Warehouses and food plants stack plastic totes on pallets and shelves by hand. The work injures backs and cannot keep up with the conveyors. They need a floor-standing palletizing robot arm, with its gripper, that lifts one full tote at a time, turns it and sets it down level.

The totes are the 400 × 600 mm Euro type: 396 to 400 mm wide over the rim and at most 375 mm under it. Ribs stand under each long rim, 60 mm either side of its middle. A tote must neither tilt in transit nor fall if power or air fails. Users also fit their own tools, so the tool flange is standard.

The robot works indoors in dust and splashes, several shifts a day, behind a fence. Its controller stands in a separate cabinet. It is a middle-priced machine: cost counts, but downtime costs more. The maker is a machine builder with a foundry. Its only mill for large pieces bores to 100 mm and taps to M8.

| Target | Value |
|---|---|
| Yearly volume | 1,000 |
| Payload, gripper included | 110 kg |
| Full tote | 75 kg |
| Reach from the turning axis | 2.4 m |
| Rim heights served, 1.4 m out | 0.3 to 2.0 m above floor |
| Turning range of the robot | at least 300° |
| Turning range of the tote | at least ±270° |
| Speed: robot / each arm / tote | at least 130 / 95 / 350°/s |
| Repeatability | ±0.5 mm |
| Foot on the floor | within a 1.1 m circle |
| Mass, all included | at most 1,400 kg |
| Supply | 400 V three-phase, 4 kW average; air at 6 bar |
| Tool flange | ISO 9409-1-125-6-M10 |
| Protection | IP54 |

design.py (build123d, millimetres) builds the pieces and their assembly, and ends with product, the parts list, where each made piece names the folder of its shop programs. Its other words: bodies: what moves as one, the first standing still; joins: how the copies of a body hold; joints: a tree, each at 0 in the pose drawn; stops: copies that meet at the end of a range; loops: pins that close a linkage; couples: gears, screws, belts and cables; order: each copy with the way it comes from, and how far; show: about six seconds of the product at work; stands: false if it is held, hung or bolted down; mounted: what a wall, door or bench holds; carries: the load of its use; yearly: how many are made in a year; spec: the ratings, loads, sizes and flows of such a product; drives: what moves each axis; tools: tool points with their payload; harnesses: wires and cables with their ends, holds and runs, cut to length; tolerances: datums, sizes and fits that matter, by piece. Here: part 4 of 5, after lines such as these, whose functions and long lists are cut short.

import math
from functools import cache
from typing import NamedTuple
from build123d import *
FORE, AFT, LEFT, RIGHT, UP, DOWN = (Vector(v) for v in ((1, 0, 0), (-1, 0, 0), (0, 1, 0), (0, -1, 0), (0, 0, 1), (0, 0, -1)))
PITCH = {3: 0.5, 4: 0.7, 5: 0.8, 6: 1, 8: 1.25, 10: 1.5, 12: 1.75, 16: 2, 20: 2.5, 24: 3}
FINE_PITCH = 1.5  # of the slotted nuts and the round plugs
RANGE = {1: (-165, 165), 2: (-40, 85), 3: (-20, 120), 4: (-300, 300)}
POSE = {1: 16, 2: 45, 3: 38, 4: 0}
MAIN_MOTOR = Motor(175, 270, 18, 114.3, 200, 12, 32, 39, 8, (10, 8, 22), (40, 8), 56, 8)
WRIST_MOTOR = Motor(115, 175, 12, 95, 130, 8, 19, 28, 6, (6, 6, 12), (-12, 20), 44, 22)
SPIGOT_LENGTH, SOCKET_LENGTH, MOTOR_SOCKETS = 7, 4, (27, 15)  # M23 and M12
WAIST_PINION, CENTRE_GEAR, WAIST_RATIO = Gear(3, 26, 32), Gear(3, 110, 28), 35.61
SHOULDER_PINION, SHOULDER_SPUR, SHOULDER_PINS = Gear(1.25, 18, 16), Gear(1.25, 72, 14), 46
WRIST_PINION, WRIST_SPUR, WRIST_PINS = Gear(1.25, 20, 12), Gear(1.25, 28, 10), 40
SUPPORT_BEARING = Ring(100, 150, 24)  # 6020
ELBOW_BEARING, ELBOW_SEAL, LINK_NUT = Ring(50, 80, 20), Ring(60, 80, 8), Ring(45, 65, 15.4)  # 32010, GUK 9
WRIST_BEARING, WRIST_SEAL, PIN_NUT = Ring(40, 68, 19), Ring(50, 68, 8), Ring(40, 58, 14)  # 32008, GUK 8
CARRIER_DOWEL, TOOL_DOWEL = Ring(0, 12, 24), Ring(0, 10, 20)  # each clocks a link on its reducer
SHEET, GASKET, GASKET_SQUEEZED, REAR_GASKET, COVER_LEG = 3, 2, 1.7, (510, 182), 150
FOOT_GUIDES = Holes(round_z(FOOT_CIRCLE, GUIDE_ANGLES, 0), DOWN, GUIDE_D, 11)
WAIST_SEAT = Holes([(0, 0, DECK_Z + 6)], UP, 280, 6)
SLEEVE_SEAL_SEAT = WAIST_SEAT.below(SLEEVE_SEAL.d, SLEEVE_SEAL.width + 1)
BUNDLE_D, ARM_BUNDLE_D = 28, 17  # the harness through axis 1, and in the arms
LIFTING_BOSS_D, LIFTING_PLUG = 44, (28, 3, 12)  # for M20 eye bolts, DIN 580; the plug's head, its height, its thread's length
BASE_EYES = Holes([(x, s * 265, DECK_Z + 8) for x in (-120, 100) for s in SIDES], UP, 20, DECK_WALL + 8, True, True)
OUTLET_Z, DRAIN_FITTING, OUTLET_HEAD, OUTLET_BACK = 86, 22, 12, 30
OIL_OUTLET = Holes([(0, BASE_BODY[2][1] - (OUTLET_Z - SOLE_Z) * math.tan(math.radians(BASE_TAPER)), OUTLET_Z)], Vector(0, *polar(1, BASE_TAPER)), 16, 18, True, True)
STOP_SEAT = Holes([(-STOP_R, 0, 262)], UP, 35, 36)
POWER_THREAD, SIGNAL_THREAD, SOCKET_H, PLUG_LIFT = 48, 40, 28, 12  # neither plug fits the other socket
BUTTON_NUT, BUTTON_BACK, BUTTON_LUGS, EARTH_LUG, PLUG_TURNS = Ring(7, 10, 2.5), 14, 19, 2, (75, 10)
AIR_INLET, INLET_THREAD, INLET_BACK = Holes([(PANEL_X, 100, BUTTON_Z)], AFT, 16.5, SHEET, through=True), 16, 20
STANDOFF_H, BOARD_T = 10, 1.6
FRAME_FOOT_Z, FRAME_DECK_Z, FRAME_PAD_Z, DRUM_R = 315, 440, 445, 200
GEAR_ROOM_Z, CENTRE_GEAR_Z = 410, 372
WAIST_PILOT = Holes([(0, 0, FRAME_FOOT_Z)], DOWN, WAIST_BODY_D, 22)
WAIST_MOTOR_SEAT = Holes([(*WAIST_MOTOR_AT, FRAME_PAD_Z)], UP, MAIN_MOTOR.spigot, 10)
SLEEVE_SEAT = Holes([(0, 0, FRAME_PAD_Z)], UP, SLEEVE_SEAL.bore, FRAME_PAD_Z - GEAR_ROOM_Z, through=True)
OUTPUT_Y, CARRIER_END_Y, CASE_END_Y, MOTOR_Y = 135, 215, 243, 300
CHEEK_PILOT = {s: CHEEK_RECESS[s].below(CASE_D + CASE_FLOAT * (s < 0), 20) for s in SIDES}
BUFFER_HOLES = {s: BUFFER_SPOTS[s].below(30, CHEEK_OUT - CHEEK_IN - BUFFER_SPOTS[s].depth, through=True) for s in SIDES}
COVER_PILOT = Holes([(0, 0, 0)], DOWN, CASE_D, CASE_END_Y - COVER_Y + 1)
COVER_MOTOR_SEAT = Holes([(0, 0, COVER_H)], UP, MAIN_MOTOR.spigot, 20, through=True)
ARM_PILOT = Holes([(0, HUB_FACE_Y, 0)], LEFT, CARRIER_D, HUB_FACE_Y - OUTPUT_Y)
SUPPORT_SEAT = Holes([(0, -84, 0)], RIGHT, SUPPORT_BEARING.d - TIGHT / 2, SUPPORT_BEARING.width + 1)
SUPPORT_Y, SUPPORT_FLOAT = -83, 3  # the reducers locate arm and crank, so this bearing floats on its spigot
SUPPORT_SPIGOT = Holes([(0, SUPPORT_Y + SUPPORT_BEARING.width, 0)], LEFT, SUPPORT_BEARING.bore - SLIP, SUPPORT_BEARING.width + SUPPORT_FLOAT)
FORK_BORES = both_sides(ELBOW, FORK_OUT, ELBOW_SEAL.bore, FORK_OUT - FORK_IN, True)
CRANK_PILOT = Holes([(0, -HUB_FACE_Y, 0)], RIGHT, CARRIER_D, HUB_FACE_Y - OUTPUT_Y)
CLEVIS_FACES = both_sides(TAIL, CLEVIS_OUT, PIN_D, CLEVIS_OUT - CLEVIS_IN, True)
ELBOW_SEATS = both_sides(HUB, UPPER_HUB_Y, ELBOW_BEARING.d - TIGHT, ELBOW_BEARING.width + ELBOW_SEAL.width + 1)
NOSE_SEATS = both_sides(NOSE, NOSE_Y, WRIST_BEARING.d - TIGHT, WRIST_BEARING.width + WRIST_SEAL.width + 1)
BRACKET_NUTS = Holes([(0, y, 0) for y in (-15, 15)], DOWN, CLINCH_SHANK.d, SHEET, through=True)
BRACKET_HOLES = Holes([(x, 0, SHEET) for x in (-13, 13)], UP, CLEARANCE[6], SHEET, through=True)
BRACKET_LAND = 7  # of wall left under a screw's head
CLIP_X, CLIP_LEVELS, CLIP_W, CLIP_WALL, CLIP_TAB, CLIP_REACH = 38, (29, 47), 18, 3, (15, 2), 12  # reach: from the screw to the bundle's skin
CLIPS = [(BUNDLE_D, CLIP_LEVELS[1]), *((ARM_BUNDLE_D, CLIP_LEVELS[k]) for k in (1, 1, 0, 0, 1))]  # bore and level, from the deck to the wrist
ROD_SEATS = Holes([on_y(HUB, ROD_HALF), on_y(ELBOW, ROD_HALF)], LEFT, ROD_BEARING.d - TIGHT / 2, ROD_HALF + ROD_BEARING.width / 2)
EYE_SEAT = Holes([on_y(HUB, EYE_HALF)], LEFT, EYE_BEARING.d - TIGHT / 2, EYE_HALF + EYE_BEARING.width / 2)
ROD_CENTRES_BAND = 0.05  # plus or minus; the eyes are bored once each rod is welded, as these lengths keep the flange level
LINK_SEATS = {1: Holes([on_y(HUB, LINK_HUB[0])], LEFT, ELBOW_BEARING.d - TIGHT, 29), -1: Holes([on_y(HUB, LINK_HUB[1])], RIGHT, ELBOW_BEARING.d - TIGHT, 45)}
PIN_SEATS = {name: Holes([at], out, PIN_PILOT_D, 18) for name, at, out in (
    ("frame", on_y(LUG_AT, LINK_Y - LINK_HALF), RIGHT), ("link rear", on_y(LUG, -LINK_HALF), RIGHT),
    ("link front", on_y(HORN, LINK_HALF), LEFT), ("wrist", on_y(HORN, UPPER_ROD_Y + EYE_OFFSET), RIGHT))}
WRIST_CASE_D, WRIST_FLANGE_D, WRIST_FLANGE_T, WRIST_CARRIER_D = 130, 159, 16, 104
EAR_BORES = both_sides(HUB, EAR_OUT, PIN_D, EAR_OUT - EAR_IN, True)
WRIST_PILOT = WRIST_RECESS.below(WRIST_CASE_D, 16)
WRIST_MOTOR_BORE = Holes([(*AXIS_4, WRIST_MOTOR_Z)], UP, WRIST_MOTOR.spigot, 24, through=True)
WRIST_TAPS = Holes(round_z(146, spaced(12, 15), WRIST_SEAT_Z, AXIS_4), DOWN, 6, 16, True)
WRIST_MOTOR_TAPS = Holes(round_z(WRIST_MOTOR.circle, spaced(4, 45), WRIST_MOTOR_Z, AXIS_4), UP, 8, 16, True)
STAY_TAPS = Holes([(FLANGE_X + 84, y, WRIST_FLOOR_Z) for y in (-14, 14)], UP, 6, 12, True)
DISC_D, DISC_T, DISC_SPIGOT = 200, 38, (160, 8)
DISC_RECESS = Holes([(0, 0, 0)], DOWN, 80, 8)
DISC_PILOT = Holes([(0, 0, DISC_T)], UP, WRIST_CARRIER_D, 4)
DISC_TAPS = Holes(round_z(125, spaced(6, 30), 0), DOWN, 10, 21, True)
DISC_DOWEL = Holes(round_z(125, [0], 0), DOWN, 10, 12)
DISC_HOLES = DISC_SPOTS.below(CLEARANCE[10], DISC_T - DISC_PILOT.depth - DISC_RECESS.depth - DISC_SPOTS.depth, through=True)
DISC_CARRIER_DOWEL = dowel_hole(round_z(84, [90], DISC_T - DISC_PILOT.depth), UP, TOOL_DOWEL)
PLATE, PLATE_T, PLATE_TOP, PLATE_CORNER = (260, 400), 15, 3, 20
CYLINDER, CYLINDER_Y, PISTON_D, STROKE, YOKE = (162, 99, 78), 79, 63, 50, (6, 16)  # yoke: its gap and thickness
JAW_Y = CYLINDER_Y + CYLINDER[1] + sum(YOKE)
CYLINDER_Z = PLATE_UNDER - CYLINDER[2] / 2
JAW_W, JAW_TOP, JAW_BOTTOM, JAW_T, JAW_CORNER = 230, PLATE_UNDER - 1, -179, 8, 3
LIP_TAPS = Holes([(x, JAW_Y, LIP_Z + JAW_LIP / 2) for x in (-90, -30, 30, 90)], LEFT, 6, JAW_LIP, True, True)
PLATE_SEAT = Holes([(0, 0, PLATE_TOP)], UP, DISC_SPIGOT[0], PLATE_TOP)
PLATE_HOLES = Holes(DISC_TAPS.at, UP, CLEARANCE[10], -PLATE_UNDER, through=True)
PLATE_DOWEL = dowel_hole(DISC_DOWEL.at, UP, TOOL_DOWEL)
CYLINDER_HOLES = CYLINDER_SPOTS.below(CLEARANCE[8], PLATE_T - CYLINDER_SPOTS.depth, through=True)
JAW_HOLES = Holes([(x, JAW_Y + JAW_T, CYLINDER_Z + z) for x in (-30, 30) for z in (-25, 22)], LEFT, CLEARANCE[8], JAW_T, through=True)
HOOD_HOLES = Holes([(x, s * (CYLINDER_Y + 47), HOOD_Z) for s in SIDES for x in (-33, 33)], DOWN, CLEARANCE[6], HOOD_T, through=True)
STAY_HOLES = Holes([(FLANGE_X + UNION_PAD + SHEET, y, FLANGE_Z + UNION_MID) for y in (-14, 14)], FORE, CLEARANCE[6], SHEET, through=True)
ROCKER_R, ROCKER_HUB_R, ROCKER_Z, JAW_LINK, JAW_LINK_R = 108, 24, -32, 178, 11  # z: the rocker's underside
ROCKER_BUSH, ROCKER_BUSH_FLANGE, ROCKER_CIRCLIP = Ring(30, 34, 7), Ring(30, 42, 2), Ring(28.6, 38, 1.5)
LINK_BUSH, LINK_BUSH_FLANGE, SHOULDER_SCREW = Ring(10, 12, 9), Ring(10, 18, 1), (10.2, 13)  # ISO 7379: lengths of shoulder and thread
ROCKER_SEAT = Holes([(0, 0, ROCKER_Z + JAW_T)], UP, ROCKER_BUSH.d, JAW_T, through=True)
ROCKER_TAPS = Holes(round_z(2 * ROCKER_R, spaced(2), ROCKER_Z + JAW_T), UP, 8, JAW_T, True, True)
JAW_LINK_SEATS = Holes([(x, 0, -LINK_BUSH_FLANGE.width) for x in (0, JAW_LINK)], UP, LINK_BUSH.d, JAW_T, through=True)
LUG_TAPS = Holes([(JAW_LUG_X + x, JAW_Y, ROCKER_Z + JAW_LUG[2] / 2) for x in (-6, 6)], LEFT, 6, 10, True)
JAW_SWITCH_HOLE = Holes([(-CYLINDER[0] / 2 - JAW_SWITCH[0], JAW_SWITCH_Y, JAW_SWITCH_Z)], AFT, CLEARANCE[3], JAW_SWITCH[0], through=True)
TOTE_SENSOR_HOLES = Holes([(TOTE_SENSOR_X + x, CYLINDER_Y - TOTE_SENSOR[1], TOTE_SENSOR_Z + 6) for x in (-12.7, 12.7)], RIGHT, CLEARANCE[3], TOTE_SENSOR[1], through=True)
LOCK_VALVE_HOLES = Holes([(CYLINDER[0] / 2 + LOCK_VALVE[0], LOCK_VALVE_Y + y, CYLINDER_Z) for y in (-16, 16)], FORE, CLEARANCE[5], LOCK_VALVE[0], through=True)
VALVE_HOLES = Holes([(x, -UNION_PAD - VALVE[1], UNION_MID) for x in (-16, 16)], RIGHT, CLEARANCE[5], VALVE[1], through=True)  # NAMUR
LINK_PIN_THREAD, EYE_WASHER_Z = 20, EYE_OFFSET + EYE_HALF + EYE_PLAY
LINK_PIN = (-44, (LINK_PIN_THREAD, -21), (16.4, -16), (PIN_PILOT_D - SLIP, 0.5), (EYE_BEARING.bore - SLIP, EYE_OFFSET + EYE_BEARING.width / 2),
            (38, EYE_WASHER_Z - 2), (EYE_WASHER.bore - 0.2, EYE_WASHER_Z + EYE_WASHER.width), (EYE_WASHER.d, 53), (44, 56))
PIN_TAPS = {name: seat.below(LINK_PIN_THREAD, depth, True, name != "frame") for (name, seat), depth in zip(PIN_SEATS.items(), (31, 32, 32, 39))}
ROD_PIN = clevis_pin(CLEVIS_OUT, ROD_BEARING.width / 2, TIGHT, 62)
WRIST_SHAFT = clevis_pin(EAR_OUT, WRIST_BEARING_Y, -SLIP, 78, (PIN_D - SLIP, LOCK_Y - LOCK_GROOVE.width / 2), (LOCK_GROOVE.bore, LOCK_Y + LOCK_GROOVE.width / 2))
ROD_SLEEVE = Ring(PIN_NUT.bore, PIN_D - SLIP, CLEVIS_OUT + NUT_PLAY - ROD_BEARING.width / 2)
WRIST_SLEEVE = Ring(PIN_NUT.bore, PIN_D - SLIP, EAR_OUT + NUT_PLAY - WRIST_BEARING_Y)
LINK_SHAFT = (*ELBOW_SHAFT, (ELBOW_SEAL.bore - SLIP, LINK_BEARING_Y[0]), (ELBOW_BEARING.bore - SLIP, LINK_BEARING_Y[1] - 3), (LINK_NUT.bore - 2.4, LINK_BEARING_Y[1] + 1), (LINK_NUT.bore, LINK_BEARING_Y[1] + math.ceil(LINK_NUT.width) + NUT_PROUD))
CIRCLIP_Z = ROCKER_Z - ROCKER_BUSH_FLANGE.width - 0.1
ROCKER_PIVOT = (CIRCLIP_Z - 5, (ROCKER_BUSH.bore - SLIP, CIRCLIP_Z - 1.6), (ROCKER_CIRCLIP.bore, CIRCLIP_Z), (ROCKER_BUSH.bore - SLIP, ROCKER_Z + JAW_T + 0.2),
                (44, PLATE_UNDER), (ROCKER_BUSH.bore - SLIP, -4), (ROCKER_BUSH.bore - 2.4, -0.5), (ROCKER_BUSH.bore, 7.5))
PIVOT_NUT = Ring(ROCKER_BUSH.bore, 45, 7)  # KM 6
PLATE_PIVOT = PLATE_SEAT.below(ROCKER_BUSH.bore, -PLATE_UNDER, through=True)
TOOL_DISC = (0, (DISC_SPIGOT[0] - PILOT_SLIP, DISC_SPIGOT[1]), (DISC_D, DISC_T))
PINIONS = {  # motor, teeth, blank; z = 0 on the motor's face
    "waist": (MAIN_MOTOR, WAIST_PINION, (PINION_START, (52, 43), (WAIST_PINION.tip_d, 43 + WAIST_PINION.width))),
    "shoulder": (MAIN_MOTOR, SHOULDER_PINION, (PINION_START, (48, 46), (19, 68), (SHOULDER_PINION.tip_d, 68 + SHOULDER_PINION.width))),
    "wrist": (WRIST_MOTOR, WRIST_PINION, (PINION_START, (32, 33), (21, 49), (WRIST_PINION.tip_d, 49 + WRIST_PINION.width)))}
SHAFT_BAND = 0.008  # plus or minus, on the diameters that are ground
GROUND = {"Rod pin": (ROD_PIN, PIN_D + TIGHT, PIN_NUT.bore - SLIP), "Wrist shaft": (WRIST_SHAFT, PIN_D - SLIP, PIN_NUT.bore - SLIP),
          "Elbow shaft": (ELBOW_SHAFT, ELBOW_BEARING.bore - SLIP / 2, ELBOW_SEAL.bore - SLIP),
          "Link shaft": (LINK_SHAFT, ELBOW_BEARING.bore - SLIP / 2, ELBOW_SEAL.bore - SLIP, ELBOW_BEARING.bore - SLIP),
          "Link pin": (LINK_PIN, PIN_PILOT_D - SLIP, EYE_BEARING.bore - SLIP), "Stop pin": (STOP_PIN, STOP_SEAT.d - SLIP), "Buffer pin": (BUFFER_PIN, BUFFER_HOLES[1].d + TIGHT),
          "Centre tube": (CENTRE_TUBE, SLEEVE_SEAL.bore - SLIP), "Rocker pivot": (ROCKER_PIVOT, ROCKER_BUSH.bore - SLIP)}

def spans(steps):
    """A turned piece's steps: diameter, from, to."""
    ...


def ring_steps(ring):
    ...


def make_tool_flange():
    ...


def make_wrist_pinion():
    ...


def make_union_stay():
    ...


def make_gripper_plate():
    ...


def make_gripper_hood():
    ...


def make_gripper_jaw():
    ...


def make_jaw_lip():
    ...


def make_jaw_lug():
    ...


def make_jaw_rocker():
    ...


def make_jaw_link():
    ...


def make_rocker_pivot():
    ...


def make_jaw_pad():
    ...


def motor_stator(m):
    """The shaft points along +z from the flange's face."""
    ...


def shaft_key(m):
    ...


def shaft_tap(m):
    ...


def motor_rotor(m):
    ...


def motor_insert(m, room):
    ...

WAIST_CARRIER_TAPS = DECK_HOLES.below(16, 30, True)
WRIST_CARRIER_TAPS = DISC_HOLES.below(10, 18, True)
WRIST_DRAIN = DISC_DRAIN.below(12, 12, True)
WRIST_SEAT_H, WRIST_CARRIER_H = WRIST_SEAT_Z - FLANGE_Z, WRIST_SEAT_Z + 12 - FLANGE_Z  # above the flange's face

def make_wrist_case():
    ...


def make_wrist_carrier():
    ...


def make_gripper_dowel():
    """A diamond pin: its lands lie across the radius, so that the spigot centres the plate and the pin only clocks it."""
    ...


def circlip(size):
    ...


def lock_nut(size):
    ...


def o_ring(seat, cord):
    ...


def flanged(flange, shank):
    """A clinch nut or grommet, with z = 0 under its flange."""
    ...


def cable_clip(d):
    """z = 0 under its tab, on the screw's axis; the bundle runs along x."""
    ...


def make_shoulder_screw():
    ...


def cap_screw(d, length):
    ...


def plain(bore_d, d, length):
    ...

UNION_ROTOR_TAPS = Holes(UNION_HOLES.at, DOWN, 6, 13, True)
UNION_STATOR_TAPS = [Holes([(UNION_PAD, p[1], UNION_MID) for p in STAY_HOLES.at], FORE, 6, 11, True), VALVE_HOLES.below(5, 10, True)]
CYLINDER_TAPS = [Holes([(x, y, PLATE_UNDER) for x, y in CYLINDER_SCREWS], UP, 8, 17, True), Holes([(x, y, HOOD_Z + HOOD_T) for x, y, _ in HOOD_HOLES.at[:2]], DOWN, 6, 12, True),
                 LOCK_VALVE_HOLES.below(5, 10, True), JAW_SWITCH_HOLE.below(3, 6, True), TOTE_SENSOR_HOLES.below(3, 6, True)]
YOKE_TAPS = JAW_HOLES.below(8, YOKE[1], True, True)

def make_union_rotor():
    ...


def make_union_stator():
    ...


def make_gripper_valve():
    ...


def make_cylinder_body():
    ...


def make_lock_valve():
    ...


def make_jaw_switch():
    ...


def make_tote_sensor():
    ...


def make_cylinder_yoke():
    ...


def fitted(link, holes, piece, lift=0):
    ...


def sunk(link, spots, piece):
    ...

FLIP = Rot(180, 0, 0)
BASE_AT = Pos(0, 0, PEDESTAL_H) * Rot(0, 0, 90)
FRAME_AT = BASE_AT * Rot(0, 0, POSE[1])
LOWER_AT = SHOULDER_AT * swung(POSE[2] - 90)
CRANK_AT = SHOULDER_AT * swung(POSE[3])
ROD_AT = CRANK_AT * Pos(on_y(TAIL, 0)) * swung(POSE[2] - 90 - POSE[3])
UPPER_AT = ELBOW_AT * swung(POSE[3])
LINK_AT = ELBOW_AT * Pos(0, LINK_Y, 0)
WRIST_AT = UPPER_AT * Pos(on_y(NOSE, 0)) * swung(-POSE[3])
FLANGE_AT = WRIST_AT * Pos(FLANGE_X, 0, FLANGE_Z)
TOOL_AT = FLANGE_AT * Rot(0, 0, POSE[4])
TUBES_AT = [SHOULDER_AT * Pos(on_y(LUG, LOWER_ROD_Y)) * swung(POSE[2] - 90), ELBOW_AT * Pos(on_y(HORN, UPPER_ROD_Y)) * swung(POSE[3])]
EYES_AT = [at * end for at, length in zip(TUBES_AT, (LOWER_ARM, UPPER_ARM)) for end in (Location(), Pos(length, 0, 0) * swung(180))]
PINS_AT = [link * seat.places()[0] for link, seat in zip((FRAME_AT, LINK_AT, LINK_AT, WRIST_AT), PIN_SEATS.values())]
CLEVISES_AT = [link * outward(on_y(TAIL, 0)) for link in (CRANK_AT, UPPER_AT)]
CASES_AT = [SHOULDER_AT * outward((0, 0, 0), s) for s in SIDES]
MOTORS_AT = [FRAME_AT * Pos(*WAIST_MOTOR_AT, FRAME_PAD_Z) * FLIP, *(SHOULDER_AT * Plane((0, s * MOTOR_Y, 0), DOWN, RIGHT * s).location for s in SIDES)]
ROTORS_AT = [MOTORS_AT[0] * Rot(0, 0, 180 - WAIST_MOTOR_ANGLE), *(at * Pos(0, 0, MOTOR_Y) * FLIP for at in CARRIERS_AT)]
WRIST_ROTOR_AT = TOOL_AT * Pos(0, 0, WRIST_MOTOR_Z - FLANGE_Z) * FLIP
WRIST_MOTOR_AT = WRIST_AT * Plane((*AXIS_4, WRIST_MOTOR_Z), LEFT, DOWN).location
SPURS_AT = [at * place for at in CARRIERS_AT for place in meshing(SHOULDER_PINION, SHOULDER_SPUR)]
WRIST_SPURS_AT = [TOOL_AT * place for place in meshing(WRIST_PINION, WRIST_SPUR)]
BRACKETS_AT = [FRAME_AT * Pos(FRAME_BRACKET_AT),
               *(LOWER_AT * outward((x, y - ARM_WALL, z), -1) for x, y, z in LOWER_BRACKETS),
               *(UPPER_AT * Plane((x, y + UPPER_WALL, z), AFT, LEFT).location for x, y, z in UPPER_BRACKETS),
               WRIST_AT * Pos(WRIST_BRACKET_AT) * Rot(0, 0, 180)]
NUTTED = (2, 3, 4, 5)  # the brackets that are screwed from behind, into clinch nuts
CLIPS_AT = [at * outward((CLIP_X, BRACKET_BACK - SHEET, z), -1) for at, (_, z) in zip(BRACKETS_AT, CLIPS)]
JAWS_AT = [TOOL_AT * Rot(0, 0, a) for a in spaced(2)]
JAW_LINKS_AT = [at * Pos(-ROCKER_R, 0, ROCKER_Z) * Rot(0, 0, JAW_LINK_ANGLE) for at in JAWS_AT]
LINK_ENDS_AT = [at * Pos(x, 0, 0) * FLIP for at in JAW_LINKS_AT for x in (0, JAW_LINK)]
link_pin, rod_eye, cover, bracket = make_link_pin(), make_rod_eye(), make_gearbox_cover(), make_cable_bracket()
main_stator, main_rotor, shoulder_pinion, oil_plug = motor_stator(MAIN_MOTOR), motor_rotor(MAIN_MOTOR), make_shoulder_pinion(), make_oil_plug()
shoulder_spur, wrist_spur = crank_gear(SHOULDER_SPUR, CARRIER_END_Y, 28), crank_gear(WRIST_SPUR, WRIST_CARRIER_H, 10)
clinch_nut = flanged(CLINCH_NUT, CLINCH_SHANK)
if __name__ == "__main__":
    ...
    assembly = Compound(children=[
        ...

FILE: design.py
        WRIST_MOTOR_AT * motor_stator(WRIST_MOTOR),  # Wrist motor stator-1
        WRIST_ROTOR_AT * motor_rotor(WRIST_MOTOR),  # Wrist motor rotor-1
        WRIST_MOTOR_AT * motor_insert(WRIST_MOTOR, 1),  # Wrist motor brake-1
        WRIST_MOTOR_AT * motor_insert(WRIST_MOTOR, 2),  # Wrist motor resolver-1
        WRIST_MOTOR_AT * Pos(0, 0, SPIGOT_LENGTH / 2) * o_ring(WRIST_MOTOR.spigot, 2),  # Wrist motor O-ring-1
        *fitted(WRIST_AT, WRIST_MOTOR_TAPS, cap_screw(8, 25), WRIST_MOTOR.flange),  # Wrist motor screw
        WRIST_ROTOR_AT * shaft_key(WRIST_MOTOR),  # Wrist key-1
        WRIST_ROTOR_AT * make_wrist_pinion(),  # Wrist pinion-1
        WRIST_ROTOR_AT * Pos(0, 0, PINIONS["wrist"][2][-1][1]) * cap_screw(6, 45),  # Wrist pinion screw-1
        FLANGE_AT * make_wrist_case(),  # Wrist reducer case-1
        TOOL_AT * make_wrist_carrier(),  # Wrist reducer carrier-1
        *[at * wrist_spur for at in WRIST_SPURS_AT],  # Wrist crank gear
        FLANGE_AT * Pos(0, 0, WRIST_SEAT_H + 8) * o_ring(WRIST_CASE_D, 2),  # Wrist O-ring-1
        *fitted(WRIST_AT, WRIST_TAPS, cap_screw(6, 30), WRIST_FLANGE_T),  # Wrist case screw
        TOOL_AT * make_tool_flange(),  # Tool flange-1
        *fitted(TOOL_AT, DISC_HOLES, cap_screw(10, 30)),  # Tool flange screw
        *sunk(TOOL_AT, DISC_CARRIER_DOWEL, plain(*TOOL_DOWEL)),  # Flange dowel
        *fitted(TOOL_AT, WRIST_DRAIN, oil_plug),  # Oil plug
        *fitted(BASE_AT, OIL_OUTLET, oil_plug, OUTLET_HEAD),  # Oil plug

        *[at * bracket for at in BRACKETS_AT],  # Cable bracket
        *[nut for k in NUTTED for nut in fitted(BRACKETS_AT[k - 1], BRACKET_NUTS.from_behind(), clinch_nut)],  # Bracket nut
        *[screw for k in (1, 6) for screw in fitted(BRACKETS_AT[k - 1], BRACKET_HOLES, cap_screw(6, 12))],  # Bracket screw
        *[screw for k in NUTTED for screw in fitted(BRACKETS_AT[k - 1], BRACKET_NUTS, cap_screw(6, 16), BRACKET_LAND)],  # Long bracket screw
        *[at * FLIP * Pos(0, 0, SHEET) * clinch_nut for at in CLIPS_AT],  # Clip nut
        CLIPS_AT[0] * cable_clip(BUNDLE_D),  # Deck clip-1
        *[at * cable_clip(ARM_BUNDLE_D) for at in CLIPS_AT[1:]],  # Arm clip
        *[at * Pos(0, 0, CLIP_TAB[1]) * cap_screw(6, 10) for at in CLIPS_AT],  # Clip screw

        TOOL_AT * make_gripper_plate(),  # Gripper plate-1
        *fitted(TOOL_AT, DISC_TAPS, cap_screw(10, 30), PLATE_HOLES.depth),  # Gripper screw
        *fitted(TOOL_AT, DISC_DOWEL, make_gripper_dowel()),  # Gripper dowel
        TOOL_AT * make_union_rotor(),  # Air union inner-1
        FLANGE_AT * make_union_stator(),  # Air union outer-1
        *fitted(TOOL_AT, UNION_ROTOR_TAPS, cap_screw(6, 25), PLATE_T),  # Union screw
        WRIST_AT * make_union_stay(),  # Union stay-1
        *fitted(WRIST_AT, STAY_TAPS, cap_screw(6, 12), SHEET),  # Stay screw
        *fitted(WRIST_AT, STAY_HOLES, cap_screw(6, 12)),  # Stay screw
        FLANGE_AT * make_gripper_valve(),  # Gripper valve-1
        *fitted(FLANGE_AT, VALVE_HOLES, cap_screw(5, 40)),  # Valve screw
        *[at * make_cylinder_body() for at in JAWS_AT],  # Cylinder body
        *[at * make_cylinder_yoke() for at in JAWS_AT],  # Cylinder yoke
        *[at * make_lock_valve() for at in JAWS_AT],  # Lock valve
        *[screw for at in JAWS_AT for screw in fitted(at, LOCK_VALVE_HOLES, cap_screw(5, 30))],  # Lock valve screw
        *fitted(TOOL_AT, CYLINDER_HOLES, cap_screw(8, 20)),  # Cylinder screw
        *[at * make_gripper_jaw() for at in JAWS_AT],  # Gripper jaw
        *[at * make_jaw_pad() for at in JAWS_AT],  # Jaw pad
        *[at * make_jaw_lip() for at in JAWS_AT],  # Jaw lip
        *[screw for at in JAWS_AT for screw in fitted(at, LIP_TAPS, cap_screw(6, 20), JAW_T)],  # Lip screw
        *[at * make_jaw_lug() for at in JAWS_AT],  # Jaw lug
        *[screw for at in JAWS_AT for screw in fitted(at, LUG_TAPS, cap_screw(6, 16), JAW_T)],  # Lug screw
        TOOL_AT * make_rocker_pivot(),  # Rocker pivot-1
        TOOL_AT * lock_nut(PIVOT_NUT),  # Pivot nut-1
        TOOL_AT * make_jaw_rocker(),  # Jaw rocker-1
        TOOL_AT * Pos(0, 0, ROCKER_Z) * FLIP * flanged(ROCKER_BUSH_FLANGE, ROCKER_BUSH),  # Rocker bush-1
        TOOL_AT * Pos(0, 0, CIRCLIP_Z) * FLIP * circlip(ROCKER_CIRCLIP),  # Rocker circlip-1
        *[at * make_jaw_link() for at in JAW_LINKS_AT],  # Jaw link
        *[at * Pos(0, 0, LINK_BUSH_FLANGE.width) * FLIP * flanged(LINK_BUSH_FLANGE, LINK_BUSH) for at in LINK_ENDS_AT],  # Jaw link bush
        *[at * make_shoulder_screw() for at in LINK_ENDS_AT],  # Jaw link screw
        JAWS_AT[1] * make_jaw_switch(),  # Jaw switch-1
        *fitted(JAWS_AT[1], JAW_SWITCH_HOLE, cap_screw(3, 10)),  # Switch screw
        JAWS_AT[0] * make_tote_sensor(),  # Tote sensor-1

        *fitted(JAWS_AT[0], TOTE_SENSOR_HOLES, cap_screw(3, 16)),  # Sensor screw
        *[screw for at in JAWS_AT for screw in fitted(at, JAW_HOLES, cap_screw(8, 20))],  # Yoke screw
        TOOL_AT * make_gripper_hood(),  # Gripper hood-1
        *fitted(TOOL_AT, HOOD_HOLES, cap_screw(6, 12)),  # Hood screw
    ])


# ---- The product

def spot(link, *point):
    return [round(v, 3) for v in (link * Pos(*(point or (0, 0, 0)))).position]


def way(link, *direction):
    return [round(v, 6) for v in ((link * Pos(*(direction or (0, 0, 1)))).position - link.position).normalized()]


def copies(name, count=1, first=1):
    return [f"{name}-{k}" for k in range(first, first + count)]


def each(number, *names):
    return [f"{name}-{number}" for name in names]


def bracket_nuts(number):
    return copies("Bracket nut", 2, 2 * NUTTED.index(number) + 1)


def clip(number):
    return "Deck clip-1" if number == 1 else f"Arm clip-{number - 1}"


def clip_parts(*numbers):
    return [c for k in numbers for c in (clip(k), *each(k, "Clip nut", "Clip screw"))]


def female(*groups):
    return [{"male": False, "d": h.d, "pitch": PITCH[h.d], "from": list(Vector(p)), "to": list(Vector(p) - h.out * h.depth)} for h in groups for p in h.at]


def thread(d, pitch, start, end, male=True):
    return [{"male": male, "d": d, "pitch": pitch, "from": [0, 0, start], "to": [0, 0, end]}]


def made(material, finish, *names, **more):
    return {name: {"folder": name.lower().replace(" ", "_"), "material": material, "finish": finish, **more} for name in names}


def bought(what, finish, material, grams, **more):
    """A bought part or unit; grams names its pieces."""
    return {name: {"bought": what, "finish": finish, "material": material, "grams": g, **more} for name, g in grams.items()}


def standard(what, *names, finish="zinc steel"):
    return {name: {"bought": what, "finish": finish} for name in names}


WHITE, DARK_GREY, GREY, BLACKENED, NATURAL = "#e2e4e1 paint", "#5b6068 paint", "#8f8c93 paint", "blackened steel", "#dcdacf plastic"
PIECES = {
    **made("mild steel S235", DARK_GREY, "Pedestal foot", "Pedestal shell", "Pedestal top"),
    **made("ductile iron", WHITE, "Base", "Frame", "Gearbox cover", "Lower arm", "Crank", "Parallel rod", "Upper arm"),
    **made("aluminium A356", WHITE, "Elbow link", "Wrist housing"),  # the foundry treats them to T6
    **made("cast steel", WHITE, "Rod eye"),
    **made("structural steel S355", WHITE, "Lower rod tube", "Upper rod tube"),
    **made("alloy steel 42CrMo4", WHITE, "Rod pin", "Elbow shaft", "Link shaft", "Link pin", "Wrist shaft", "Stop pin"),
    **made("alloy steel 42CrMo4", BLACKENED, "Buffer pin"),
    **made("steel C45", "steel", "Centre tube"),
    **made("steel C45", BLACKENED, "Guide sleeve", "Rod sleeve", "Wrist sleeve", "Link spacer", "Tool flange", "Rocker pivot"),
    **made("case-hardening steel 16MnCr5", "steel", "Waist pinion", "Shoulder pinion", "Wrist pinion"),
    **made("acetal (POM)", "black plastic", "Cable sleeve", "Rod washer"),
    **made("stainless steel 304", "steel", "Elbow shim"),
    **made("steel DC01", WHITE, "Base lid"),
    **made("steel DC01", GREY, "Connector cover"),
    **made("steel DC01", "zinc steel", "Belly cover", "Board shelf", "Cable bracket", "Union stay"),
    **made("rubber NBR", "black rubber", "Lid gasket", "Connector gasket", "Jaw pad"),
    **made("aluminium 6061-T6", GREY, "Button guard"),
    **made("aluminium 6061-T6", "aluminium", "Gripper plate"),
    **made("aluminium 5052-H32", WHITE, "Gripper hood"),
    **made("mild steel S235", "black paint", "Gripper jaw"),
    **made("mild steel S235", BLACKENED, "Jaw lip", "Jaw lug", "Jaw rocker", "Jaw link"),
    **made("FR4", "green", "Measuring board", "Brake board"),

    **bought("AC servo motor 4.5 kW 400 V, 22 N m rated, 60 N m peak, 4000 rpm, with resolver and 24 V holding brake 32 N m", WHITE, "steel",
             {"Main motor stator": 13000, "Main motor rotor": 6000, "Main motor brake": 2700, "Main motor resolver": 300}),
    **bought("AC servo motor 1.5 kW 400 V, 4.8 N m rated, 14 N m peak, 4000 rpm, with resolver and 24 V holding brake 6 N m", WHITE, "steel",
             {"Wrist motor stator": 3700, "Wrist motor rotor": 1600, "Wrist motor brake": 750, "Wrist motor resolver": 100}),
    **bought("hollow two-stage cycloidal reducer with main bearings and centre gear, RV-C type, 3100 N m rated, 7800 N m peak, ratio 35.61", WHITE, "steel",
             {"Waist reducer case": 28000, "Waist reducer carrier": 46000, "Waist centre gear": 9000}),
    **bought("two-stage cycloidal reducer with main bearings, RV-N type, 3700 N m rated, 9300 N m peak, ratio 185", "steel", "steel",
             {"Shoulder reducer case": 9500, "Shoulder reducer carrier": 24000, "Shoulder crank gear": 1200}),
    **bought("two-stage cycloidal reducer with main bearings, RV-N type, 410 N m rated, 1000 N m peak, ratio 57", "steel", "steel",
             {"Wrist reducer case": 2400, "Wrist reducer carrier": 3500, "Wrist crank gear": 100}),
    **bought("sealed ball bearing 6020-2RS C3, 100 x 150 x 24", "steel", "steel", {"Support bearing outer": 600, "Support bearing inner": 650}),
    **bought("tapered roller bearing 32010, 50 x 80 x 20", "steel", "steel", {"Elbow bearing outer": 150, "Elbow bearing inner": 230}),
    **bought("tapered roller bearing 32008, 40 x 68 x 19", "steel", "steel", {"Wrist bearing outer": 110, "Wrist bearing inner": 170}),
    **bought("sealed spherical roller bearing BS2-2208, 40 x 80 x 28", "steel", "steel", {"Rod bearing outer": 270, "Rod bearing inner": 300}),
    **bought("sealed spherical roller bearing BS2-2206, 30 x 62 x 25", "steel", "steel", {"Eye bearing outer": 160, "Eye bearing inner": 180}),
    **bought("circlip DIN 472 80 x 2.5", BLACKENED, "spring steel", {"Rod circlip": 22}, flexible=True),
    **bought("circlip DIN 472 62 x 2", BLACKENED, "spring steel", {"Eye circlip": 11}, flexible=True),
    **bought("self-locking slotted nut GUK 8, M40 x 1.5", "steel", "steel", {"Pin nut": 120}, threads=thread(PIN_NUT.bore, 1.5, 0, PIN_NUT.width, False)),
    **bought("self-locking slotted nut GUK 9, M45 x 1.5", "steel", "steel", {"Link nut": 170}, threads=thread(LINK_NUT.bore, 1.5, 0, LINK_NUT.width, False)),
    # Seals and cap have a steel core, and are sold 0.3 over their bores with their lips under the shaft's size; they are drawn as fitted
    **bought("shaft seal 110 x 130 x 12", "black rubber", "rubber FKM", {"Sleeve seal": 70}),
    **bought("shaft seal 60 x 80 x 8", "black rubber", "rubber NBR", {"Elbow seal": 25}),
    **bought("shaft seal 50 x 68 x 8", "black rubber", "rubber NBR", {"Wrist seal": 20}),
    **bought("shaft seal 40 x 52 x 5", "black rubber", "rubber NBR", {"Wrist inner seal": 8}),
    **bought("sealing cap VK 80 x 6", WHITE, "rubber NBR", {"Link cap": 35}),
    **bought("hollow polyurethane buffer 70 x 42 for a 30 pin, 90 Shore A", "black rubber", "TPU", {"Arm buffer": 160}),
    **bought("hollow polyurethane buffer 72 x 58 for a 40 pin, 90 Shore A", NATURAL, "TPU", {"Stop buffer": 195}),
    **bought("polyurethane buffer 80 x 110 x 22 on a steel plate, 90 Shore A", NATURAL, "TPU", {"Elbow buffer": 450}),
    **bought("split multi-cable transit seal for a 68 hole, with a bore for each wire", "black rubber", "rubber NBR", {"Transit seal": 160}, flexible=True),
    **bought("split multi-cable transit seal for an 88 hole, with a bore for each wire", "black rubber", "rubber NBR", {"Mouth seal": 150}, flexible=True),
    **bought("in-line rotary push-in connector for 8 mm hose, on ball bearings", "chrome", "brass", {"Hose swivel": 45}),
    **bought("rubber-lined P-clip DIN 3016, 28 x 15, for M6", "black rubber", "steel", {"Deck clip": 22}),
    **bought("rubber-lined P-clip DIN 3016, 17 x 15, for M6", "black rubber", "steel", {"Arm clip": 15}),
    **bought("threaded blanking plug M20", "#e2e4e1 plastic", "nylon", {"Blanking plug": 6}, threads=thread(BASE_EYES.d, PITCH[BASE_EYES.d], 0, -LIFTING_PLUG[2])),
    **bought("serrated lock washer DIN 6798 A 6.4", "zinc steel", "spring steel", {"Earth washer": 0.4}),
    **bought("slotted nut KM 6, M30 x 1.5", "steel", "steel", {"Pivot nut": 43}, threads=thread(PIVOT_NUT.bore, FINE_PITCH, 0, PIVOT_NUT.width, False)),
    **bought("circlip DIN 471 30 x 1.5", BLACKENED, "spring steel", {"Rocker circlip": 4}, flexible=True),
    **bought("dry-running polymer flanged bush 30 x 34 x 9", "dark grey plastic", "nylon", {"Rocker bush": 4}),
    **bought("dry-running polymer flanged bush 10 x 12 x 10", "dark grey plastic", "nylon", {"Jaw link bush": 0.7}),
    **bought("shoulder screw ISO 7379, 10 x 10, M8", BLACKENED, "steel", {"Jaw link screw": 21}, threads=thread(ROCKER_TAPS.d, PITCH[ROCKER_TAPS.d], 0, -SHOULDER_SCREW[1])),
    **bought("magnetic cylinder switch with two taught points over 50 mm, 24 V PNP, with lead and M8 plug", "black plastic", "ABS", {"Jaw switch": 8}),
    **bought("photoelectric sensor with background suppression, 500 mm, 24 V PNP, with lead and M8 plug", "black plastic", "ABS", {"Tote sensor": 12}),
    **bought("shim rings DIN 988 50 x 62, stacked from 0.1 to 3", "steel", "steel", {"Wrist shim": 16}),
    **bought("push-in stud fitting M12 with bonded seal, for 10 mm hose", "chrome", "brass", {"Drain fitting": 28}, threads=thread(12, PITCH[12], 0, -10)),
    **bought("screw-in hose outlet M16, tapped M12, for 10 mm hose", "chrome", "brass", {"Oil outlet": 60}, threads=thread(16, PITCH[16], 0, -OIL_OUTLET.depth) + thread(12, PITCH[12], OUTLET_HEAD, 0, False)),
    **bought("dry-running polymer thrust washer 52 x 78 x 2", "dark grey plastic", "acetal (POM)", {"Eye washer": 8}),
    **bought("ribbed push-in grommet for a 40 hole, bore 30", "black rubber", "rubber NBR", {"Cheek grommet": 16}),
    **bought("oil plug M12 with bonded seal", BLACKENED, "steel", {"Oil plug": 16}, threads=thread(12, 1.75, 0, -10)),
    **bought("compression limiter 6.6 x 10 x 8", "zinc steel", "steel", {"Sleeve bush": 3}),
    **bought("hexagon standoff M3 x 10, male and female", "brass", "brass", {"Standoff": 2}, threads=thread(3, 0.5, 0, -5) + thread(3, 0.5, STANDOFF_H, STANDOFF_H - 7, False)),
    **bought("round flange socket M48 x 1.5 with gasket, 26 crimp contacts, earth contacts leading and bonded to the shell, 600 V 23 A, IP67", "#85878a paint", "aluminium", {"Panel socket": 180}, threads=thread(POWER_THREAD, FINE_PITCH, SOCKET_H, PLUG_LIFT - 3)),
    **bought("round flange socket M40 x 1.5 with gasket, 16 crimp contacts, 60 V 5 A, IP67", "#85878a paint", "aluminium", {"Signal socket": 150}, threads=thread(SIGNAL_THREAD, FINE_PITCH, SOCKET_H, PLUG_LIFT - 3)),
    **bought("round angled cable plug M48 x 1.5, 26 contacts, 600 V 23 A, IP67", "#85878a paint", "aluminium", {"Floor plug": 380}, threads=thread(POWER_THREAD, FINE_PITCH, PLUG_LIFT, SOCKET_H, False)),
    **bought("round angled cable plug M40 x 1.5, 16 contacts, 60 V 5 A, IP67", "#85878a paint", "aluminium", {"Signal plug": 340}, threads=thread(SIGNAL_THREAD, FINE_PITCH, PLUG_LIFT, SOCKET_H, False)),
    **bought("bulkhead push-in fitting M16 x 1 for 8 mm hose", "chrome", "brass", {"Air inlet": 50}, threads=thread(INLET_THREAD, 1, 0, -14)),
    **bought("lithium primary battery pack 7.2 V with protection diode, lugs and lead", "black plastic", "ABS", {"Backup battery": 80}),
    **bought("hollow rotary air union with slip ring, 2 passages and 5 ways of 2 A, bore 206", BLACKENED, "aluminium", {"Air union inner": 1800, "Air union outer": 1800}),
    **bought("5/2 solenoid valve 24 V 2 W, NAMUR face, with 5 bar pressure switch and 8 mm push-in fitting", "#2a4a8c plastic", "aluminium", {"Gripper valve": 300}),
    **bought("guided air cylinder, bore 63, rod 20, stroke 50, 6 bar, side ports", "aluminium", "aluminium", {"Cylinder body": 3000, "Cylinder yoke": 2000}),
    **bought("double pilot-operated check valve, flanged on the cylinder's ports, with 6 mm push-in fittings", "aluminium", "aluminium", {"Lock valve": 170}),
    **bought("panel push-button switch M7, normally open, 3 A at 24 V, solder lugs", "black plastic", "ABS", {"Brake button": 3}, threads=thread(BUTTON_NUT.bore, 0.75, 3, -SHEET)),
    **bought("thin hexagon nut M7 x 0.75", "chrome", "brass", {"Button nut": 1}, threads=thread(BUTTON_NUT.bore, 0.75, 0, BUTTON_NUT.width, False)),

    **standard("ORING 335.2x3", "Waist O-ring", finish="black rubber"),
    **standard("ORING 245.2x3", "Shoulder O-ring", finish="black rubber"),
    **standard("ORING 204x3", "Hub O-ring", finish="black rubber"),
    **standard("ORING 200x3", "Deck O-ring", finish="black rubber"),
    **standard("ORING 105.2x3", "Sleeve O-ring", finish="black rubber"),
    **standard("ORING 126.8x2", "Wrist O-ring", finish="black rubber"),
    **standard("ORING 111.1x2", "Main motor O-ring", finish="black rubber"),
    **standard("ORING 91.8x2", "Wrist motor O-ring", finish="black rubber"),
    **bought("parallel key DIN 6885 A 10 x 8 x 22", "steel", "steel", {"Main key": 12}),
    **bought("parallel key DIN 6885 A 6 x 6 x 12", "steel", "steel", {"Wrist key": 3}),
    **standard("ISO2338 12x24", "Carrier dowel", finish="steel"),
    **standard("ISO2338 10x20", "Flange dowel", finish="steel"),
    **bought("hardened diamond locating pin 10 x 20, press-in shank", "steel", "steel", {"Gripper dowel": 10}),
    **standard("ISO4026 M10x20", "Shaft lock screw", finish=BLACKENED),
    **standard("ISO4017 M24x80", "Foot bolt", finish=BLACKENED),
    **standard("ISO4035 M16x1", "Air inlet nut"),
    **standard("ISO10511 M4", "Socket nut"),
    **standard("CLINCH M6", "Bracket nut", "Clip nut", "Shelf nut"),
    **standard("ISO4032 M6", "Earth nut"),
    **standard("ISO7089 M24", "Foot washer", finish=BLACKENED),
    **standard("ISO4762 M16x90 12.9", "Shoulder carrier screw", finish=BLACKENED),
    **standard("ISO4762 M16x60 12.9", "Waist carrier screw", finish=BLACKENED),
    **standard("ISO4762 M12x80 10.9", "Gearbox cover screw"),
    **standard("ISO4762 M12x45 10.9", "Waist case screw"),
    **standard("ISO4762 M12x35", "Main motor screw"),
    **standard("ISO4762 M10x90", "Stop pin screw"),
    **standard("ISO4762 M10x30 12.9", "Tool flange screw", finish=BLACKENED),
    **standard("ISO4762 M10x30", "Gripper screw"),
    **standard("ISO4762 M8x60", "Shoulder pinion screw"),
    **standard("ISO4762 M8x50", "Waist pinion screw"),
    **standard("ISO4762 M8x25", "Wrist motor screw"),
    **standard("ISO4762 M8x20", "Elbow shaft screw", "Buffer screw", "Cylinder screw", "Yoke screw"),
    **standard("ISO4762 M6x45", "Wrist pinion screw"),
    **standard("ISO4762 M6x30 10.9", "Wrist case screw"),
    **standard("ISO4762 M6x25", "Union screw", "Sleeve screw"),
    **standard("ISO7089 M6", "Sleeve washer"),
    **standard("ISO4762 M6x20", "Lip screw", "Earth stud"),
    **standard("ISO4762 M6x16", "Long bracket screw", "Lug screw"),
    **standard("ISO4762 M6x12", "Belly screw", "Lid screw", "Connector cover screw", "Shelf screw", "Earth screw", "Bracket screw", "Stay screw", "Hood screw"),
    **standard("ISO4762 M6x10", "Clip screw"),
    **standard("ISO4762 M5x40", "Valve screw"),
    **standard("ISO4762 M5x30", "Lock valve screw"),
    **standard("ISO4762 M4x14", "Socket screw"),
    **standard("ISO4762 M4x12", "Guard screw"),
    **standard("ISO4762 M3x16", "Sensor screw"),
    **standard("ISO4762 M3x10", "Switch screw"),
    **standard("ISO4762 M3x8", "Battery screw"),
    **standard("ISO4762 M3x6", "Board screw"),
}
for piece_name, its_threads in {
    "Frame": female(PIN_TAPS["frame"]), "Elbow link": female(PIN_TAPS["link rear"], PIN_TAPS["link front"]), "Wrist housing": female(PIN_TAPS["wrist"]),
    "Link pin": thread(LINK_PIN_THREAD, PITCH[LINK_PIN_THREAD], LINK_PIN[0], LINK_PIN[1][1]),
    "Rod pin": thread(PIN_NUT.bore, FINE_PITCH, ROD_PIN[0], ROD_PIN[1][1]), "Wrist shaft": thread(PIN_NUT.bore, FINE_PITCH, WRIST_SHAFT[0], WRIST_SHAFT[1][1]),
    "Link shaft": thread(LINK_NUT.bore, FINE_PITCH, LINK_SHAFT[-1][1], LINK_SHAFT[-2][1]),
    "Rocker pivot": thread(PIVOT_NUT.bore, FINE_PITCH, ROCKER_PIVOT[-1][1], ROCKER_PIVOT[-2][1]),
    "Main motor rotor": female(shaft_tap(MAIN_MOTOR)), "Wrist motor rotor": female(shaft_tap(WRIST_MOTOR)),
    "Waist reducer carrier": female(WAIST_CARRIER_TAPS), "Wrist reducer carrier": female(WRIST_CARRIER_TAPS, WRIST_DRAIN),
    "Air union inner": female(UNION_ROTOR_TAPS), "Air union outer": female(*UNION_STATOR_TAPS),
    "Cylinder body": female(*CYLINDER_TAPS), "Cylinder yoke": female(YOKE_TAPS),
}.items():
    PIECES[piece_name]["threads"] = its_threads

MOTOR_PARTS = ("motor stator", "motor brake", "motor resolver")
EYE_PARTS, PIN_PARTS = ("Rod eye", "Eye bearing outer", "Eye circlip"), ("Link pin", "Link spacer", "Eye washer", "Eye bearing inner")
SLEEVE_PARTS = ("Sleeve bush", "Sleeve washer", "Sleeve screw")
CLEVIS_PARTS = ("Rod pin", "Rod sleeve", "Pin nut", "Rod bearing inner")
BODIES = {
    "base": ["Base-1"],
    "frame": [*each(1, "Frame", "Waist reducer case", "Waist O-ring", "Centre tube", "Cable sleeve", "Sleeve O-ring", *PIN_PARTS), *copies("Waist case screw", 20), *(c for part in SLEEVE_PARTS for c in copies(part, 4)),
              *(c for part in (*MOTOR_PARTS, "motor O-ring") for c in copies(f"Main {part}", 3)), *copies("Main motor screw", 12), *copies("Oil plug", 6),
              *copies("Shoulder reducer case", 2), *copies("Shoulder O-ring", 2), *copies("Gearbox cover", 2), *copies("Gearbox cover screw", 32),
              *copies("Arm buffer", 4), *copies("Buffer pin", 4), *copies("Cheek grommet", 2), "Cable bracket-1", *copies("Bracket screw", 2), *clip_parts(1),
              "Mouth seal-1", "Hose swivel-1", *copies("Blanking plug", 3, 5)],
    "lower arm": [*each(1, "Lower arm", "Shoulder reducer carrier", "Hub O-ring", "Support bearing outer", "Elbow shaft", "Link shaft", "Link nut"), *copies("Shoulder carrier screw", 9),
                  *copies("Elbow shaft screw", 12), *copies("Elbow shim", 2), *copies("Elbow bearing inner", 4), *copies("Cable bracket", 2, 2), *copies("Bracket nut", 4), *copies("Long bracket screw", 4),
                  "Carrier dowel-2", *copies("Elbow buffer", 2), *copies("Buffer screw", 4), *clip_parts(2, 3)],
    "crank": [*each(1, "Crank", "Support bearing inner", *CLEVIS_PARTS), *copies("Rod washer", 2), *each(2, "Shoulder reducer carrier", "Hub O-ring"), *copies("Shoulder carrier screw", 9, 10), "Carrier dowel-3"],
    "parallel rod": ["Parallel rod-1", *copies("Rod bearing outer", 2), *copies("Rod circlip", 2)],
    "upper arm": ["Upper arm-1", *each(2, *CLEVIS_PARTS), *(c for part in ("Elbow bearing outer", "Elbow seal", "Wrist bearing outer", "Wrist seal", "Wrist inner seal") for c in copies(part, 2)),
                  *copies("Rod washer", 2, 3), *copies("Cable bracket", 2, 4), *copies("Bracket nut", 4, 5), *copies("Long bracket screw", 4, 5), *clip_parts(4, 5)],
    "lower rod": ["Lower rod tube-1", *each(1, *EYE_PARTS), *each(2, *EYE_PARTS)],
    "elbow link": [*each(1, "Elbow link", "Link cap"), "Elbow seal-3", *copies("Elbow bearing outer", 2, 3), *each(2, *PIN_PARTS), *each(3, *PIN_PARTS)],
    "upper rod": ["Upper rod tube-1", *each(3, *EYE_PARTS), *each(4, *EYE_PARTS)],
    "wrist": [*each(1, "Wrist housing", "Wrist shaft", "Wrist sleeve", "Wrist shim", "Shaft lock screw", "Wrist reducer case", "Wrist O-ring", "Wrist motor O-ring", "Air union outer", "Union stay", "Gripper valve"),
              *(f"Wrist {part}-1" for part in MOTOR_PARTS), "Pin nut-3", *each(4, *PIN_PARTS), *copies("Wrist bearing inner", 2), *copies("Oil plug", 2, 7), *copies("Wrist motor screw", 4),
              *copies("Wrist case screw", 12), *copies("Stay screw", 4), *copies("Valve screw", 2), "Cable bracket-6", *copies("Bracket screw", 2, 3), *clip_parts(6)],
    "tool": [*each(1, "Tool flange", "Wrist reducer carrier", "Flange dowel", "Gripper plate", "Gripper dowel", "Air union inner", "Gripper hood"), "Oil plug-9", *copies("Tool flange screw", 6),
             *copies("Gripper screw", 6), *copies("Union screw", 4), *copies("Cylinder body", 2), *copies("Cylinder screw", 8), *copies("Lock valve", 2), *copies("Lock valve screw", 4), *copies("Hood screw", 4),
             *each(1, "Rocker pivot", "Pivot nut", "Rocker circlip", "Jaw switch", "Switch screw", "Tote sensor"), *copies("Sensor screw", 2)],
    **{f"jaw {k}": [*each(k, "Cylinder yoke", "Gripper jaw", "Jaw pad", "Jaw lip", "Jaw lug"), *copies("Yoke screw", 4, 4 * k - 3), *copies("Lip screw", 4, 4 * k - 3),
                    *copies("Lug screw", 2, 2 * k - 1), f"Jaw link screw-{2 * k}"] for k in (1, 2)},
    "rocker": [*each(1, "Jaw rocker", "Rocker bush", "Jaw link screw"), "Jaw link screw-3"],
    **{f"jaw link {k}": [f"Jaw link-{k}", *copies("Jaw link bush", 2, 2 * k - 1)] for k in (1, 2)},
    "centre gear": ["Waist centre gear-1"],
    "rotor 1": each(1, "Main motor rotor", "Main key", "Waist pinion", "Waist pinion screw"),
    **{f"rotor {k}": [*each(k, "Main motor rotor", "Main key"), *each(k - 1, "Shoulder pinion", "Shoulder pinion screw")] for k in (2, 3)},
    "rotor 4": each(1, "Wrist motor rotor", "Wrist key", "Wrist pinion", "Wrist pinion screw"),
    **{c.lower(): [c] for c in copies("Shoulder crank gear", 6) + copies("Wrist crank gear", 3)},
}


def hinge(name, on, moves, place, axis=LEFT, **more):
    return {"name": name, "type": "hinge", "on": on, "moves": moves, "at": spot(place), "axis": way(place, axis), **more}


def travel(axis):
    return [limit - POSE[axis] for limit in RANGE[axis]]


# Crank gears: copy, place, axis, the body and copy of their carrier, the pins of the ring.
CRANK_GEARS = [
    *((f"Shoulder crank gear-{k + 1}", at, 2 + k // 3, ("lower arm", "crank")[k // 3], f"Shoulder reducer carrier-{1 + k // 3}", SHOULDER_PINS) for k, at in enumerate(SPURS_AT)),
    *((f"Wrist crank gear-{k + 1}", at, 4, "tool", "Wrist reducer carrier-1", WRIST_PINS) for k, at in enumerate(WRIST_SPURS_AT))]
# Past the ends of these ranges the frame meets the stop pin, and the hubs' noses meet the buffers.
JOINTS = [
    hinge("axis 1", "base", "frame", FRAME_AT * Pos(0, 0, FRAME_FOOT_Z), UP, range=travel(1)),
    hinge("axis 2", "frame", "lower arm", LOWER_AT * Pos(0, OUTPUT_Y, 0), range=travel(2), after={"axis 3": sum(RANGE[2]) / 2 - POSE[3]}),
    hinge("axis 3", "frame", "crank", CRANK_AT * Pos(0, -OUTPUT_Y, 0), range=travel(3), after={"axis 2": sum(RANGE[3]) / 2 - POSE[2]}),
    hinge("elbow", "lower arm", "upper arm", UPPER_AT),
    hinge("wrist pivot", "upper arm", "wrist", WRIST_AT),
    hinge("axis 4", "wrist", "tool", TOOL_AT * Pos(0, 0, WRIST_SEAT_H), UP, range=travel(4)),
    hinge("crank pin", "crank", "parallel rod", ROD_AT),
    hinge("lug pin", "frame", "lower rod", TUBES_AT[0]),
    hinge("link pivot", "lower arm", "elbow link", LINK_AT),
    hinge("link pin", "elbow link", "upper rod", TUBES_AT[1]),
    *({"name": f"jaw {k}", "type": "slide", "on": "tool", "moves": f"jaw {k}", "at": spot(at, 0, JAW_Y, CYLINDER_Z), "axis": way(at, LEFT), "range": [0, STROKE]} for k, at in enumerate(JAWS_AT, 1)),
    hinge("rocker", "tool", "rocker", TOOL_AT * Pos(0, 0, ROCKER_Z + JAW_T / 2), UP),
    *(hinge(f"jaw link {k}", "rocker", f"jaw link {k}", at * Pos(0, 0, -JAW_T / 2), UP) for k, at in enumerate(JAW_LINKS_AT, 1)),
    hinge("centre gear", "frame", "centre gear", FRAME_AT * Pos(0, 0, CENTRE_GEAR_Z), UP),  # runs in the carrier; its turns are counted from the frame
    *(hinge(f"rotor {k}", "frame", f"rotor {k}", at, UP if k == 3 else DOWN) for k, at in enumerate(ROTORS_AT, 1)),
    hinge("rotor 4", "wrist", "rotor 4", WRIST_ROTOR_AT, DOWN),
    *(hinge(c.lower(), body, c.lower(), at * Pos(0, 0, WRIST_CARRIER_H if axis == 4 else CARRIER_END_Y), DOWN if axis == 3 else UP) for c, at, axis, body, _, _ in CRANK_GEARS),
]
LOOPS = [{"between": pair, "at": spot(at), "axis": way(FRAME_AT, LEFT)}
         for pair, at in ((["parallel rod", "upper arm"], CLEVISES_AT[1]), (["lower rod", "elbow link"], EYES_AT[1]), (["upper rod", "wrist"], EYES_AT[3]))]
LOOPS += [{"between": [f"jaw link {k}", f"jaw {k}"], "at": spot(at, JAW_LINK, 0, -JAW_T / 2), "axis": way(at)} for k, at in enumerate(JAW_LINKS_AT, 1)]
COUPLES = [
    {"follows": "centre gear", "drive": "axis 1", "ratio": -WAIST_RATIO, "between": ["Waist centre gear-1", "Waist reducer carrier-1"], "unit": True},
    {"follows": "rotor 1", "drive": "centre gear", "ratio": -CENTRE_GEAR.teeth / WAIST_PINION.teeth, "between": ["Waist pinion-1", "Waist centre gear-1"]},
    *({"follows": c.lower(), "drive": f"axis {axis}", "ratio": -pins, "between": [c, carrier], "unit": True} for c, _, axis, _, carrier, pins in CRANK_GEARS),
    # a pinion follows both its crank gears and their carrier; the carrier's share is the 1 / pins
    *({"follows": f"rotor {axis}", "drive": gear.lower(), "ratio": -spur.teeth / small.teeth - 1 / pins, "between": [driver, gear]} for axis, driver, gear, small, spur, pins in (
        (2, "Shoulder pinion-1", "Shoulder crank gear-1", SHOULDER_PINION, SHOULDER_SPUR, SHOULDER_PINS),
        (3, "Shoulder pinion-2", "Shoulder crank gear-4", SHOULDER_PINION, SHOULDER_SPUR, SHOULDER_PINS),
        (4, "Wrist pinion-1", "Wrist crank gear-1", WRIST_PINION, WRIST_SPUR, WRIST_PINS))),
]
JOINS = [
    ["Pedestal shell-1", "Pedestal foot-1", "weld"], ["Pedestal top-1", "Pedestal shell-1", "weld"],  # MIG
    *([f"Rod eye-{k}", f"{'Lower' if k < 3 else 'Upper'} rod tube-1", "weld"] for k in (1, 2, 3, 4)),  # TIG
    *([f"Eye bearing outer-{k}", f"Rod eye-{k}", "press"] for k in (1, 2, 3, 4)),
    *([c, "Parallel rod-1", "press"] for c in copies("Rod bearing outer", 2)),
    *([c, "Upper arm-1", "press"] for part in ("Elbow bearing outer", "Elbow seal", "Wrist bearing outer", "Wrist seal", "Wrist inner seal") for c in copies(part, 2)),
    *([c, "Elbow link-1", "press"] for c in ("Elbow bearing outer-3", "Elbow bearing outer-4", "Elbow seal-3", "Link cap-1")),
    *([f"Buffer pin-{k}", other, "press"] for k in (1, 2, 3, 4) for other in ("Frame-1", f"Arm buffer-{k}")),
    *([f"Carrier dowel-{k}", f"{link}-1", "press"] for k, link in enumerate(("Base", "Lower arm", "Crank"), 1)),
    ["Flange dowel-1", "Tool flange-1", "press"], ["Stop buffer-1", "Stop pin-1", "press"], ["Transit seal-1", "Base-1", "press"],
    *([f"Jaw pad-{k}", f"Gripper jaw-{k}", "glue"] for k in (1, 2)),
    ["Support bearing outer-1", "Lower arm-1", "press"],
    ["Rod pin-1", "Crank-1", "press"], ["Rod pin-2", "Upper arm-1", "press"],
    ["Sleeve seal-1", "Base-1", "press"], ["Gripper dowel-1", "Gripper plate-1", "press"],
    *([c, "Frame-1", "press"] for c in copies("Cheek grommet", 2)),
    *([c, "Board shelf-1", "press"] for c in copies("Shelf nut", 4)),
    *([c, f"Cable bracket-{k}", "press"] for k in NUTTED for c in bracket_nuts(k)),
    *([*each(k, "Clip nut", "Cable bracket"), "press"] for k in range(1, len(CLIPS) + 1)),
    ["Mouth seal-1", "Cable sleeve-1", "press"], ["Hose swivel-1", "Mouth seal-1", "press"],
    ["Rocker bush-1", "Jaw rocker-1", "press"], *([c, f"Jaw link-{k}", "press"] for k in (1, 2) for c in copies("Jaw link bush", 2, 2 * k - 1)),
]


def held(*seats, **more):
    """Seats that are bored or reamed to H7; the first one's face and wall are the datums."""
    middles = [[Vector(p) - seat.out * seat.depth / 2 for p in seat.at] for seat in seats]
    face = Vector(seats[0].at[0]) + FORE * (seats[0].d / 2 + 4)
    return {"general": "ISO 2768-mK", "datums": [list(face), list(middles[0][0] + FORE * seats[0].d / 2)],
            "features": [{"at": list(p), "d": seat.d, "size": "H7", "ra": 1.6, **more} for seat, points in zip(seats, middles) for p in points]}


def journals(steps, *sizes):
    """The ground seats of a turned piece; its broadest shoulder and its first seat are the datums."""
    seats = [(d, (start + end) / 2) for d, start, end in spans(steps) if d in sizes]
    widest, shoulder, _ = max(spans(steps))
    return {"general": "ISO 2768-mK", "datums": [[0, widest / 2 - 2, shoulder], [0, seats[0][0] / 2, seats[0][1]]],
            "features": [{"at": [0, d / 2, z], "size": [-SHAFT_BAND, SHAFT_BAND], "position": 0.02, "ra": 0.8} for d, z in seats]}


def with_features(tolerance, *features):
    return {**tolerance, "features": [*tolerance["features"], *features]}


def sleeve_fits(size):
    return with_features(journals(ring_steps(size)[0], size.d), {"at": [0, 0, size.width / 2], "d": size.bore, "size": "H7", "ra": 1.6})

TOLERANCES = {
    "Base": held(WAIST_SEAT, FOOT_GUIDES, SLEEVE_SEAL_SEAT, STOP_SEAT),
    "Frame": held(WAIST_PILOT, WAIST_MOTOR_SEAT, *CHEEK_PILOT.values(), PIN_SEATS["frame"], SLEEVE_SEAT, *BUFFER_HOLES.values(), position=0.12),
    "Gearbox cover": held(COVER_PILOT, COVER_MOTOR_SEAT, position=0.04),
    "Lower arm": held(ARM_PILOT, SUPPORT_SEAT, *FORK_BORES.values(), position=0.13),
    "Crank": with_features(held(CRANK_PILOT, *CLEVIS_FACES.values(), position=0.1),
                           {"at": [SUPPORT_SPIGOT.d / 2, SUPPORT_Y + SUPPORT_BEARING.width / 2, 0], "size": [-0.018, 0.018], "position": 0.1, "ra": 1.6}),
    "Parallel rod": held(ROD_SEATS, position=0.1),
    "Upper arm": held(*ELBOW_SEATS.values(), *NOSE_SEATS.values(), *CLEVIS_FACES.values(), position=0.13),
    "Elbow link": held(*LINK_SEATS.values(), PIN_SEATS["link rear"], PIN_SEATS["link front"], position=0.1),
    "Rod eye": held(EYE_SEAT, position=ROD_CENTRES_BAND),
    "Wrist housing": held(WRIST_PILOT, WRIST_MOTOR_BORE, *EAR_BORES.values(), PIN_SEATS["wrist"], position=0.08),
    "Tool flange": with_features(held(DISC_RECESS, DISC_DOWEL, DISC_PILOT, position=0.03), {"at": [TOOL_DISC[1][0] / 2, 0, DISC_SPIGOT[1] / 2], "size": [-0.04, 0.02], "ra": 1.6}),
    "Gripper plate": held(PLATE_SEAT, PLATE_DOWEL, PLATE_PIVOT, position=0.03),
    "Jaw rocker": held(ROCKER_SEAT),
    "Jaw link": held(JAW_LINK_SEATS, position=0.1),
    "Rod sleeve": sleeve_fits(ROD_SLEEVE),
    "Wrist sleeve": sleeve_fits(WRIST_SLEEVE),
    **{name: journals(steps, *sizes) for name, (steps, *sizes) in GROUND.items()},
}


def put(names, link, direction, distance):
    return {"put": [names] if isinstance(names, str) else names, "from": way(link, direction), "travel": distance}


def led_in(name, link, *moves):
    """A piece that goes in by several straight moves, given from its place outward."""
    return {"put": [name], "path": [[round(v * Vector(move).length, 3) for v in way(link, move)] for move in moves]}


def group(name, first, *steps):
    return {"group": name, "steps": [{"put": [first] if isinstance(first, str) else first}, *steps]}


def rings(name, k):
    return each(k, f"{name} bearing outer", f"{name} bearing inner")


def motor_steps(size, k, gear, number, at):
    name = f"{size.lower()} motor {k}"
    rotor_at = WRIST_ROTOR_AT if size == "Wrist" else ROTORS_AT[k - 1]
    return [group(name, each(k, *(f"{size} {part}" for part in (*MOTOR_PARTS, "motor rotor"))), put(f"{size} motor O-ring-{k}", at, UP, 60),
                  put(f"{size} key-{k}", rotor_at, FORE, 30), put(f"{gear} pinion-{number}", at, UP, 60), put(f"{gear} pinion screw-{number}", at, UP, 70)),
            put(f"@{name}", at, DOWN, 120), put(copies(f"{size} motor screw", 4, 4 * k - 3), at, DOWN, 300)]


def shoulder_steps(k, at):
    return [group(f"reducer {k}", [*each(k, "Shoulder reducer case", "Shoulder reducer carrier"), *copies("Shoulder crank gear", 3, 3 * k - 2)], put(f"Hub O-ring-{k}", at, DOWN, 20)),
            put(f"@reducer {k}", at, UP, 120), put(copies("Shoulder carrier screw", 9, 9 * k - 8), at, UP, 150), put(f"Shoulder O-ring-{k}", at, UP, 30), put(f"Gearbox cover-{k}", at, UP, 60),
            put(copies("Gearbox cover screw", 16, 16 * k - 15), at, UP, 130), put(copies("Oil plug", 2, 2 * k + 1), at, UP, 30),
            *motor_steps("Main", k + 1, "Shoulder", k, MOTORS_AT[k])]


def buffer_steps(*numbers):
    return [step for k, at in zip(numbers, CASES_AT) for step in (put(f"Arm buffer-{k}", BASE_AT, UP, 100), put(f"Buffer pin-{k}", at, UP, 130))]


def clip_steps(k):
    return [put(clip(k), CLIPS_AT[k - 1], UP, 20), put(f"Clip screw-{k}", CLIPS_AT[k - 1], UP, 30)]


def levelling_steps(name, first):
    ends = [(k, EYES_AT[k - 1], PINS_AT[k - 1]) for k in (first, first + 1)]
    return [group(f"{name.lower()} rod", f"{name} rod tube-1", *(put(f"Rod eye-{k}", eye, AFT, 30) for k, eye, _ in ends),
                  *(put(part, eye, LEFT, 50) for k, eye, _ in ends for part in (rings("Eye", k), f"Eye circlip-{k}")),
                  *(put(f"Link spacer-{k}", pin, DOWN, 30) for k, _, pin in ends)),
            put(f"@{name.lower()} rod", EYES_AT[first - 1], UP, 200),
            *(step for k, _, pin in ends for step in (group(f"link pin {k}", f"Link pin-{k}", put(f"Eye washer-{k}", pin, DOWN, 100)), put(f"@link pin {k}", pin, UP, 100)))]


ORDER = [
    {"put": ["Pedestal foot-1"]}, put("Pedestal shell-1", BASE_AT, UP, 50), put("Pedestal top-1", BASE_AT, UP, 50), put(copies("Guide sleeve", 2), BASE_AT, UP, 30),
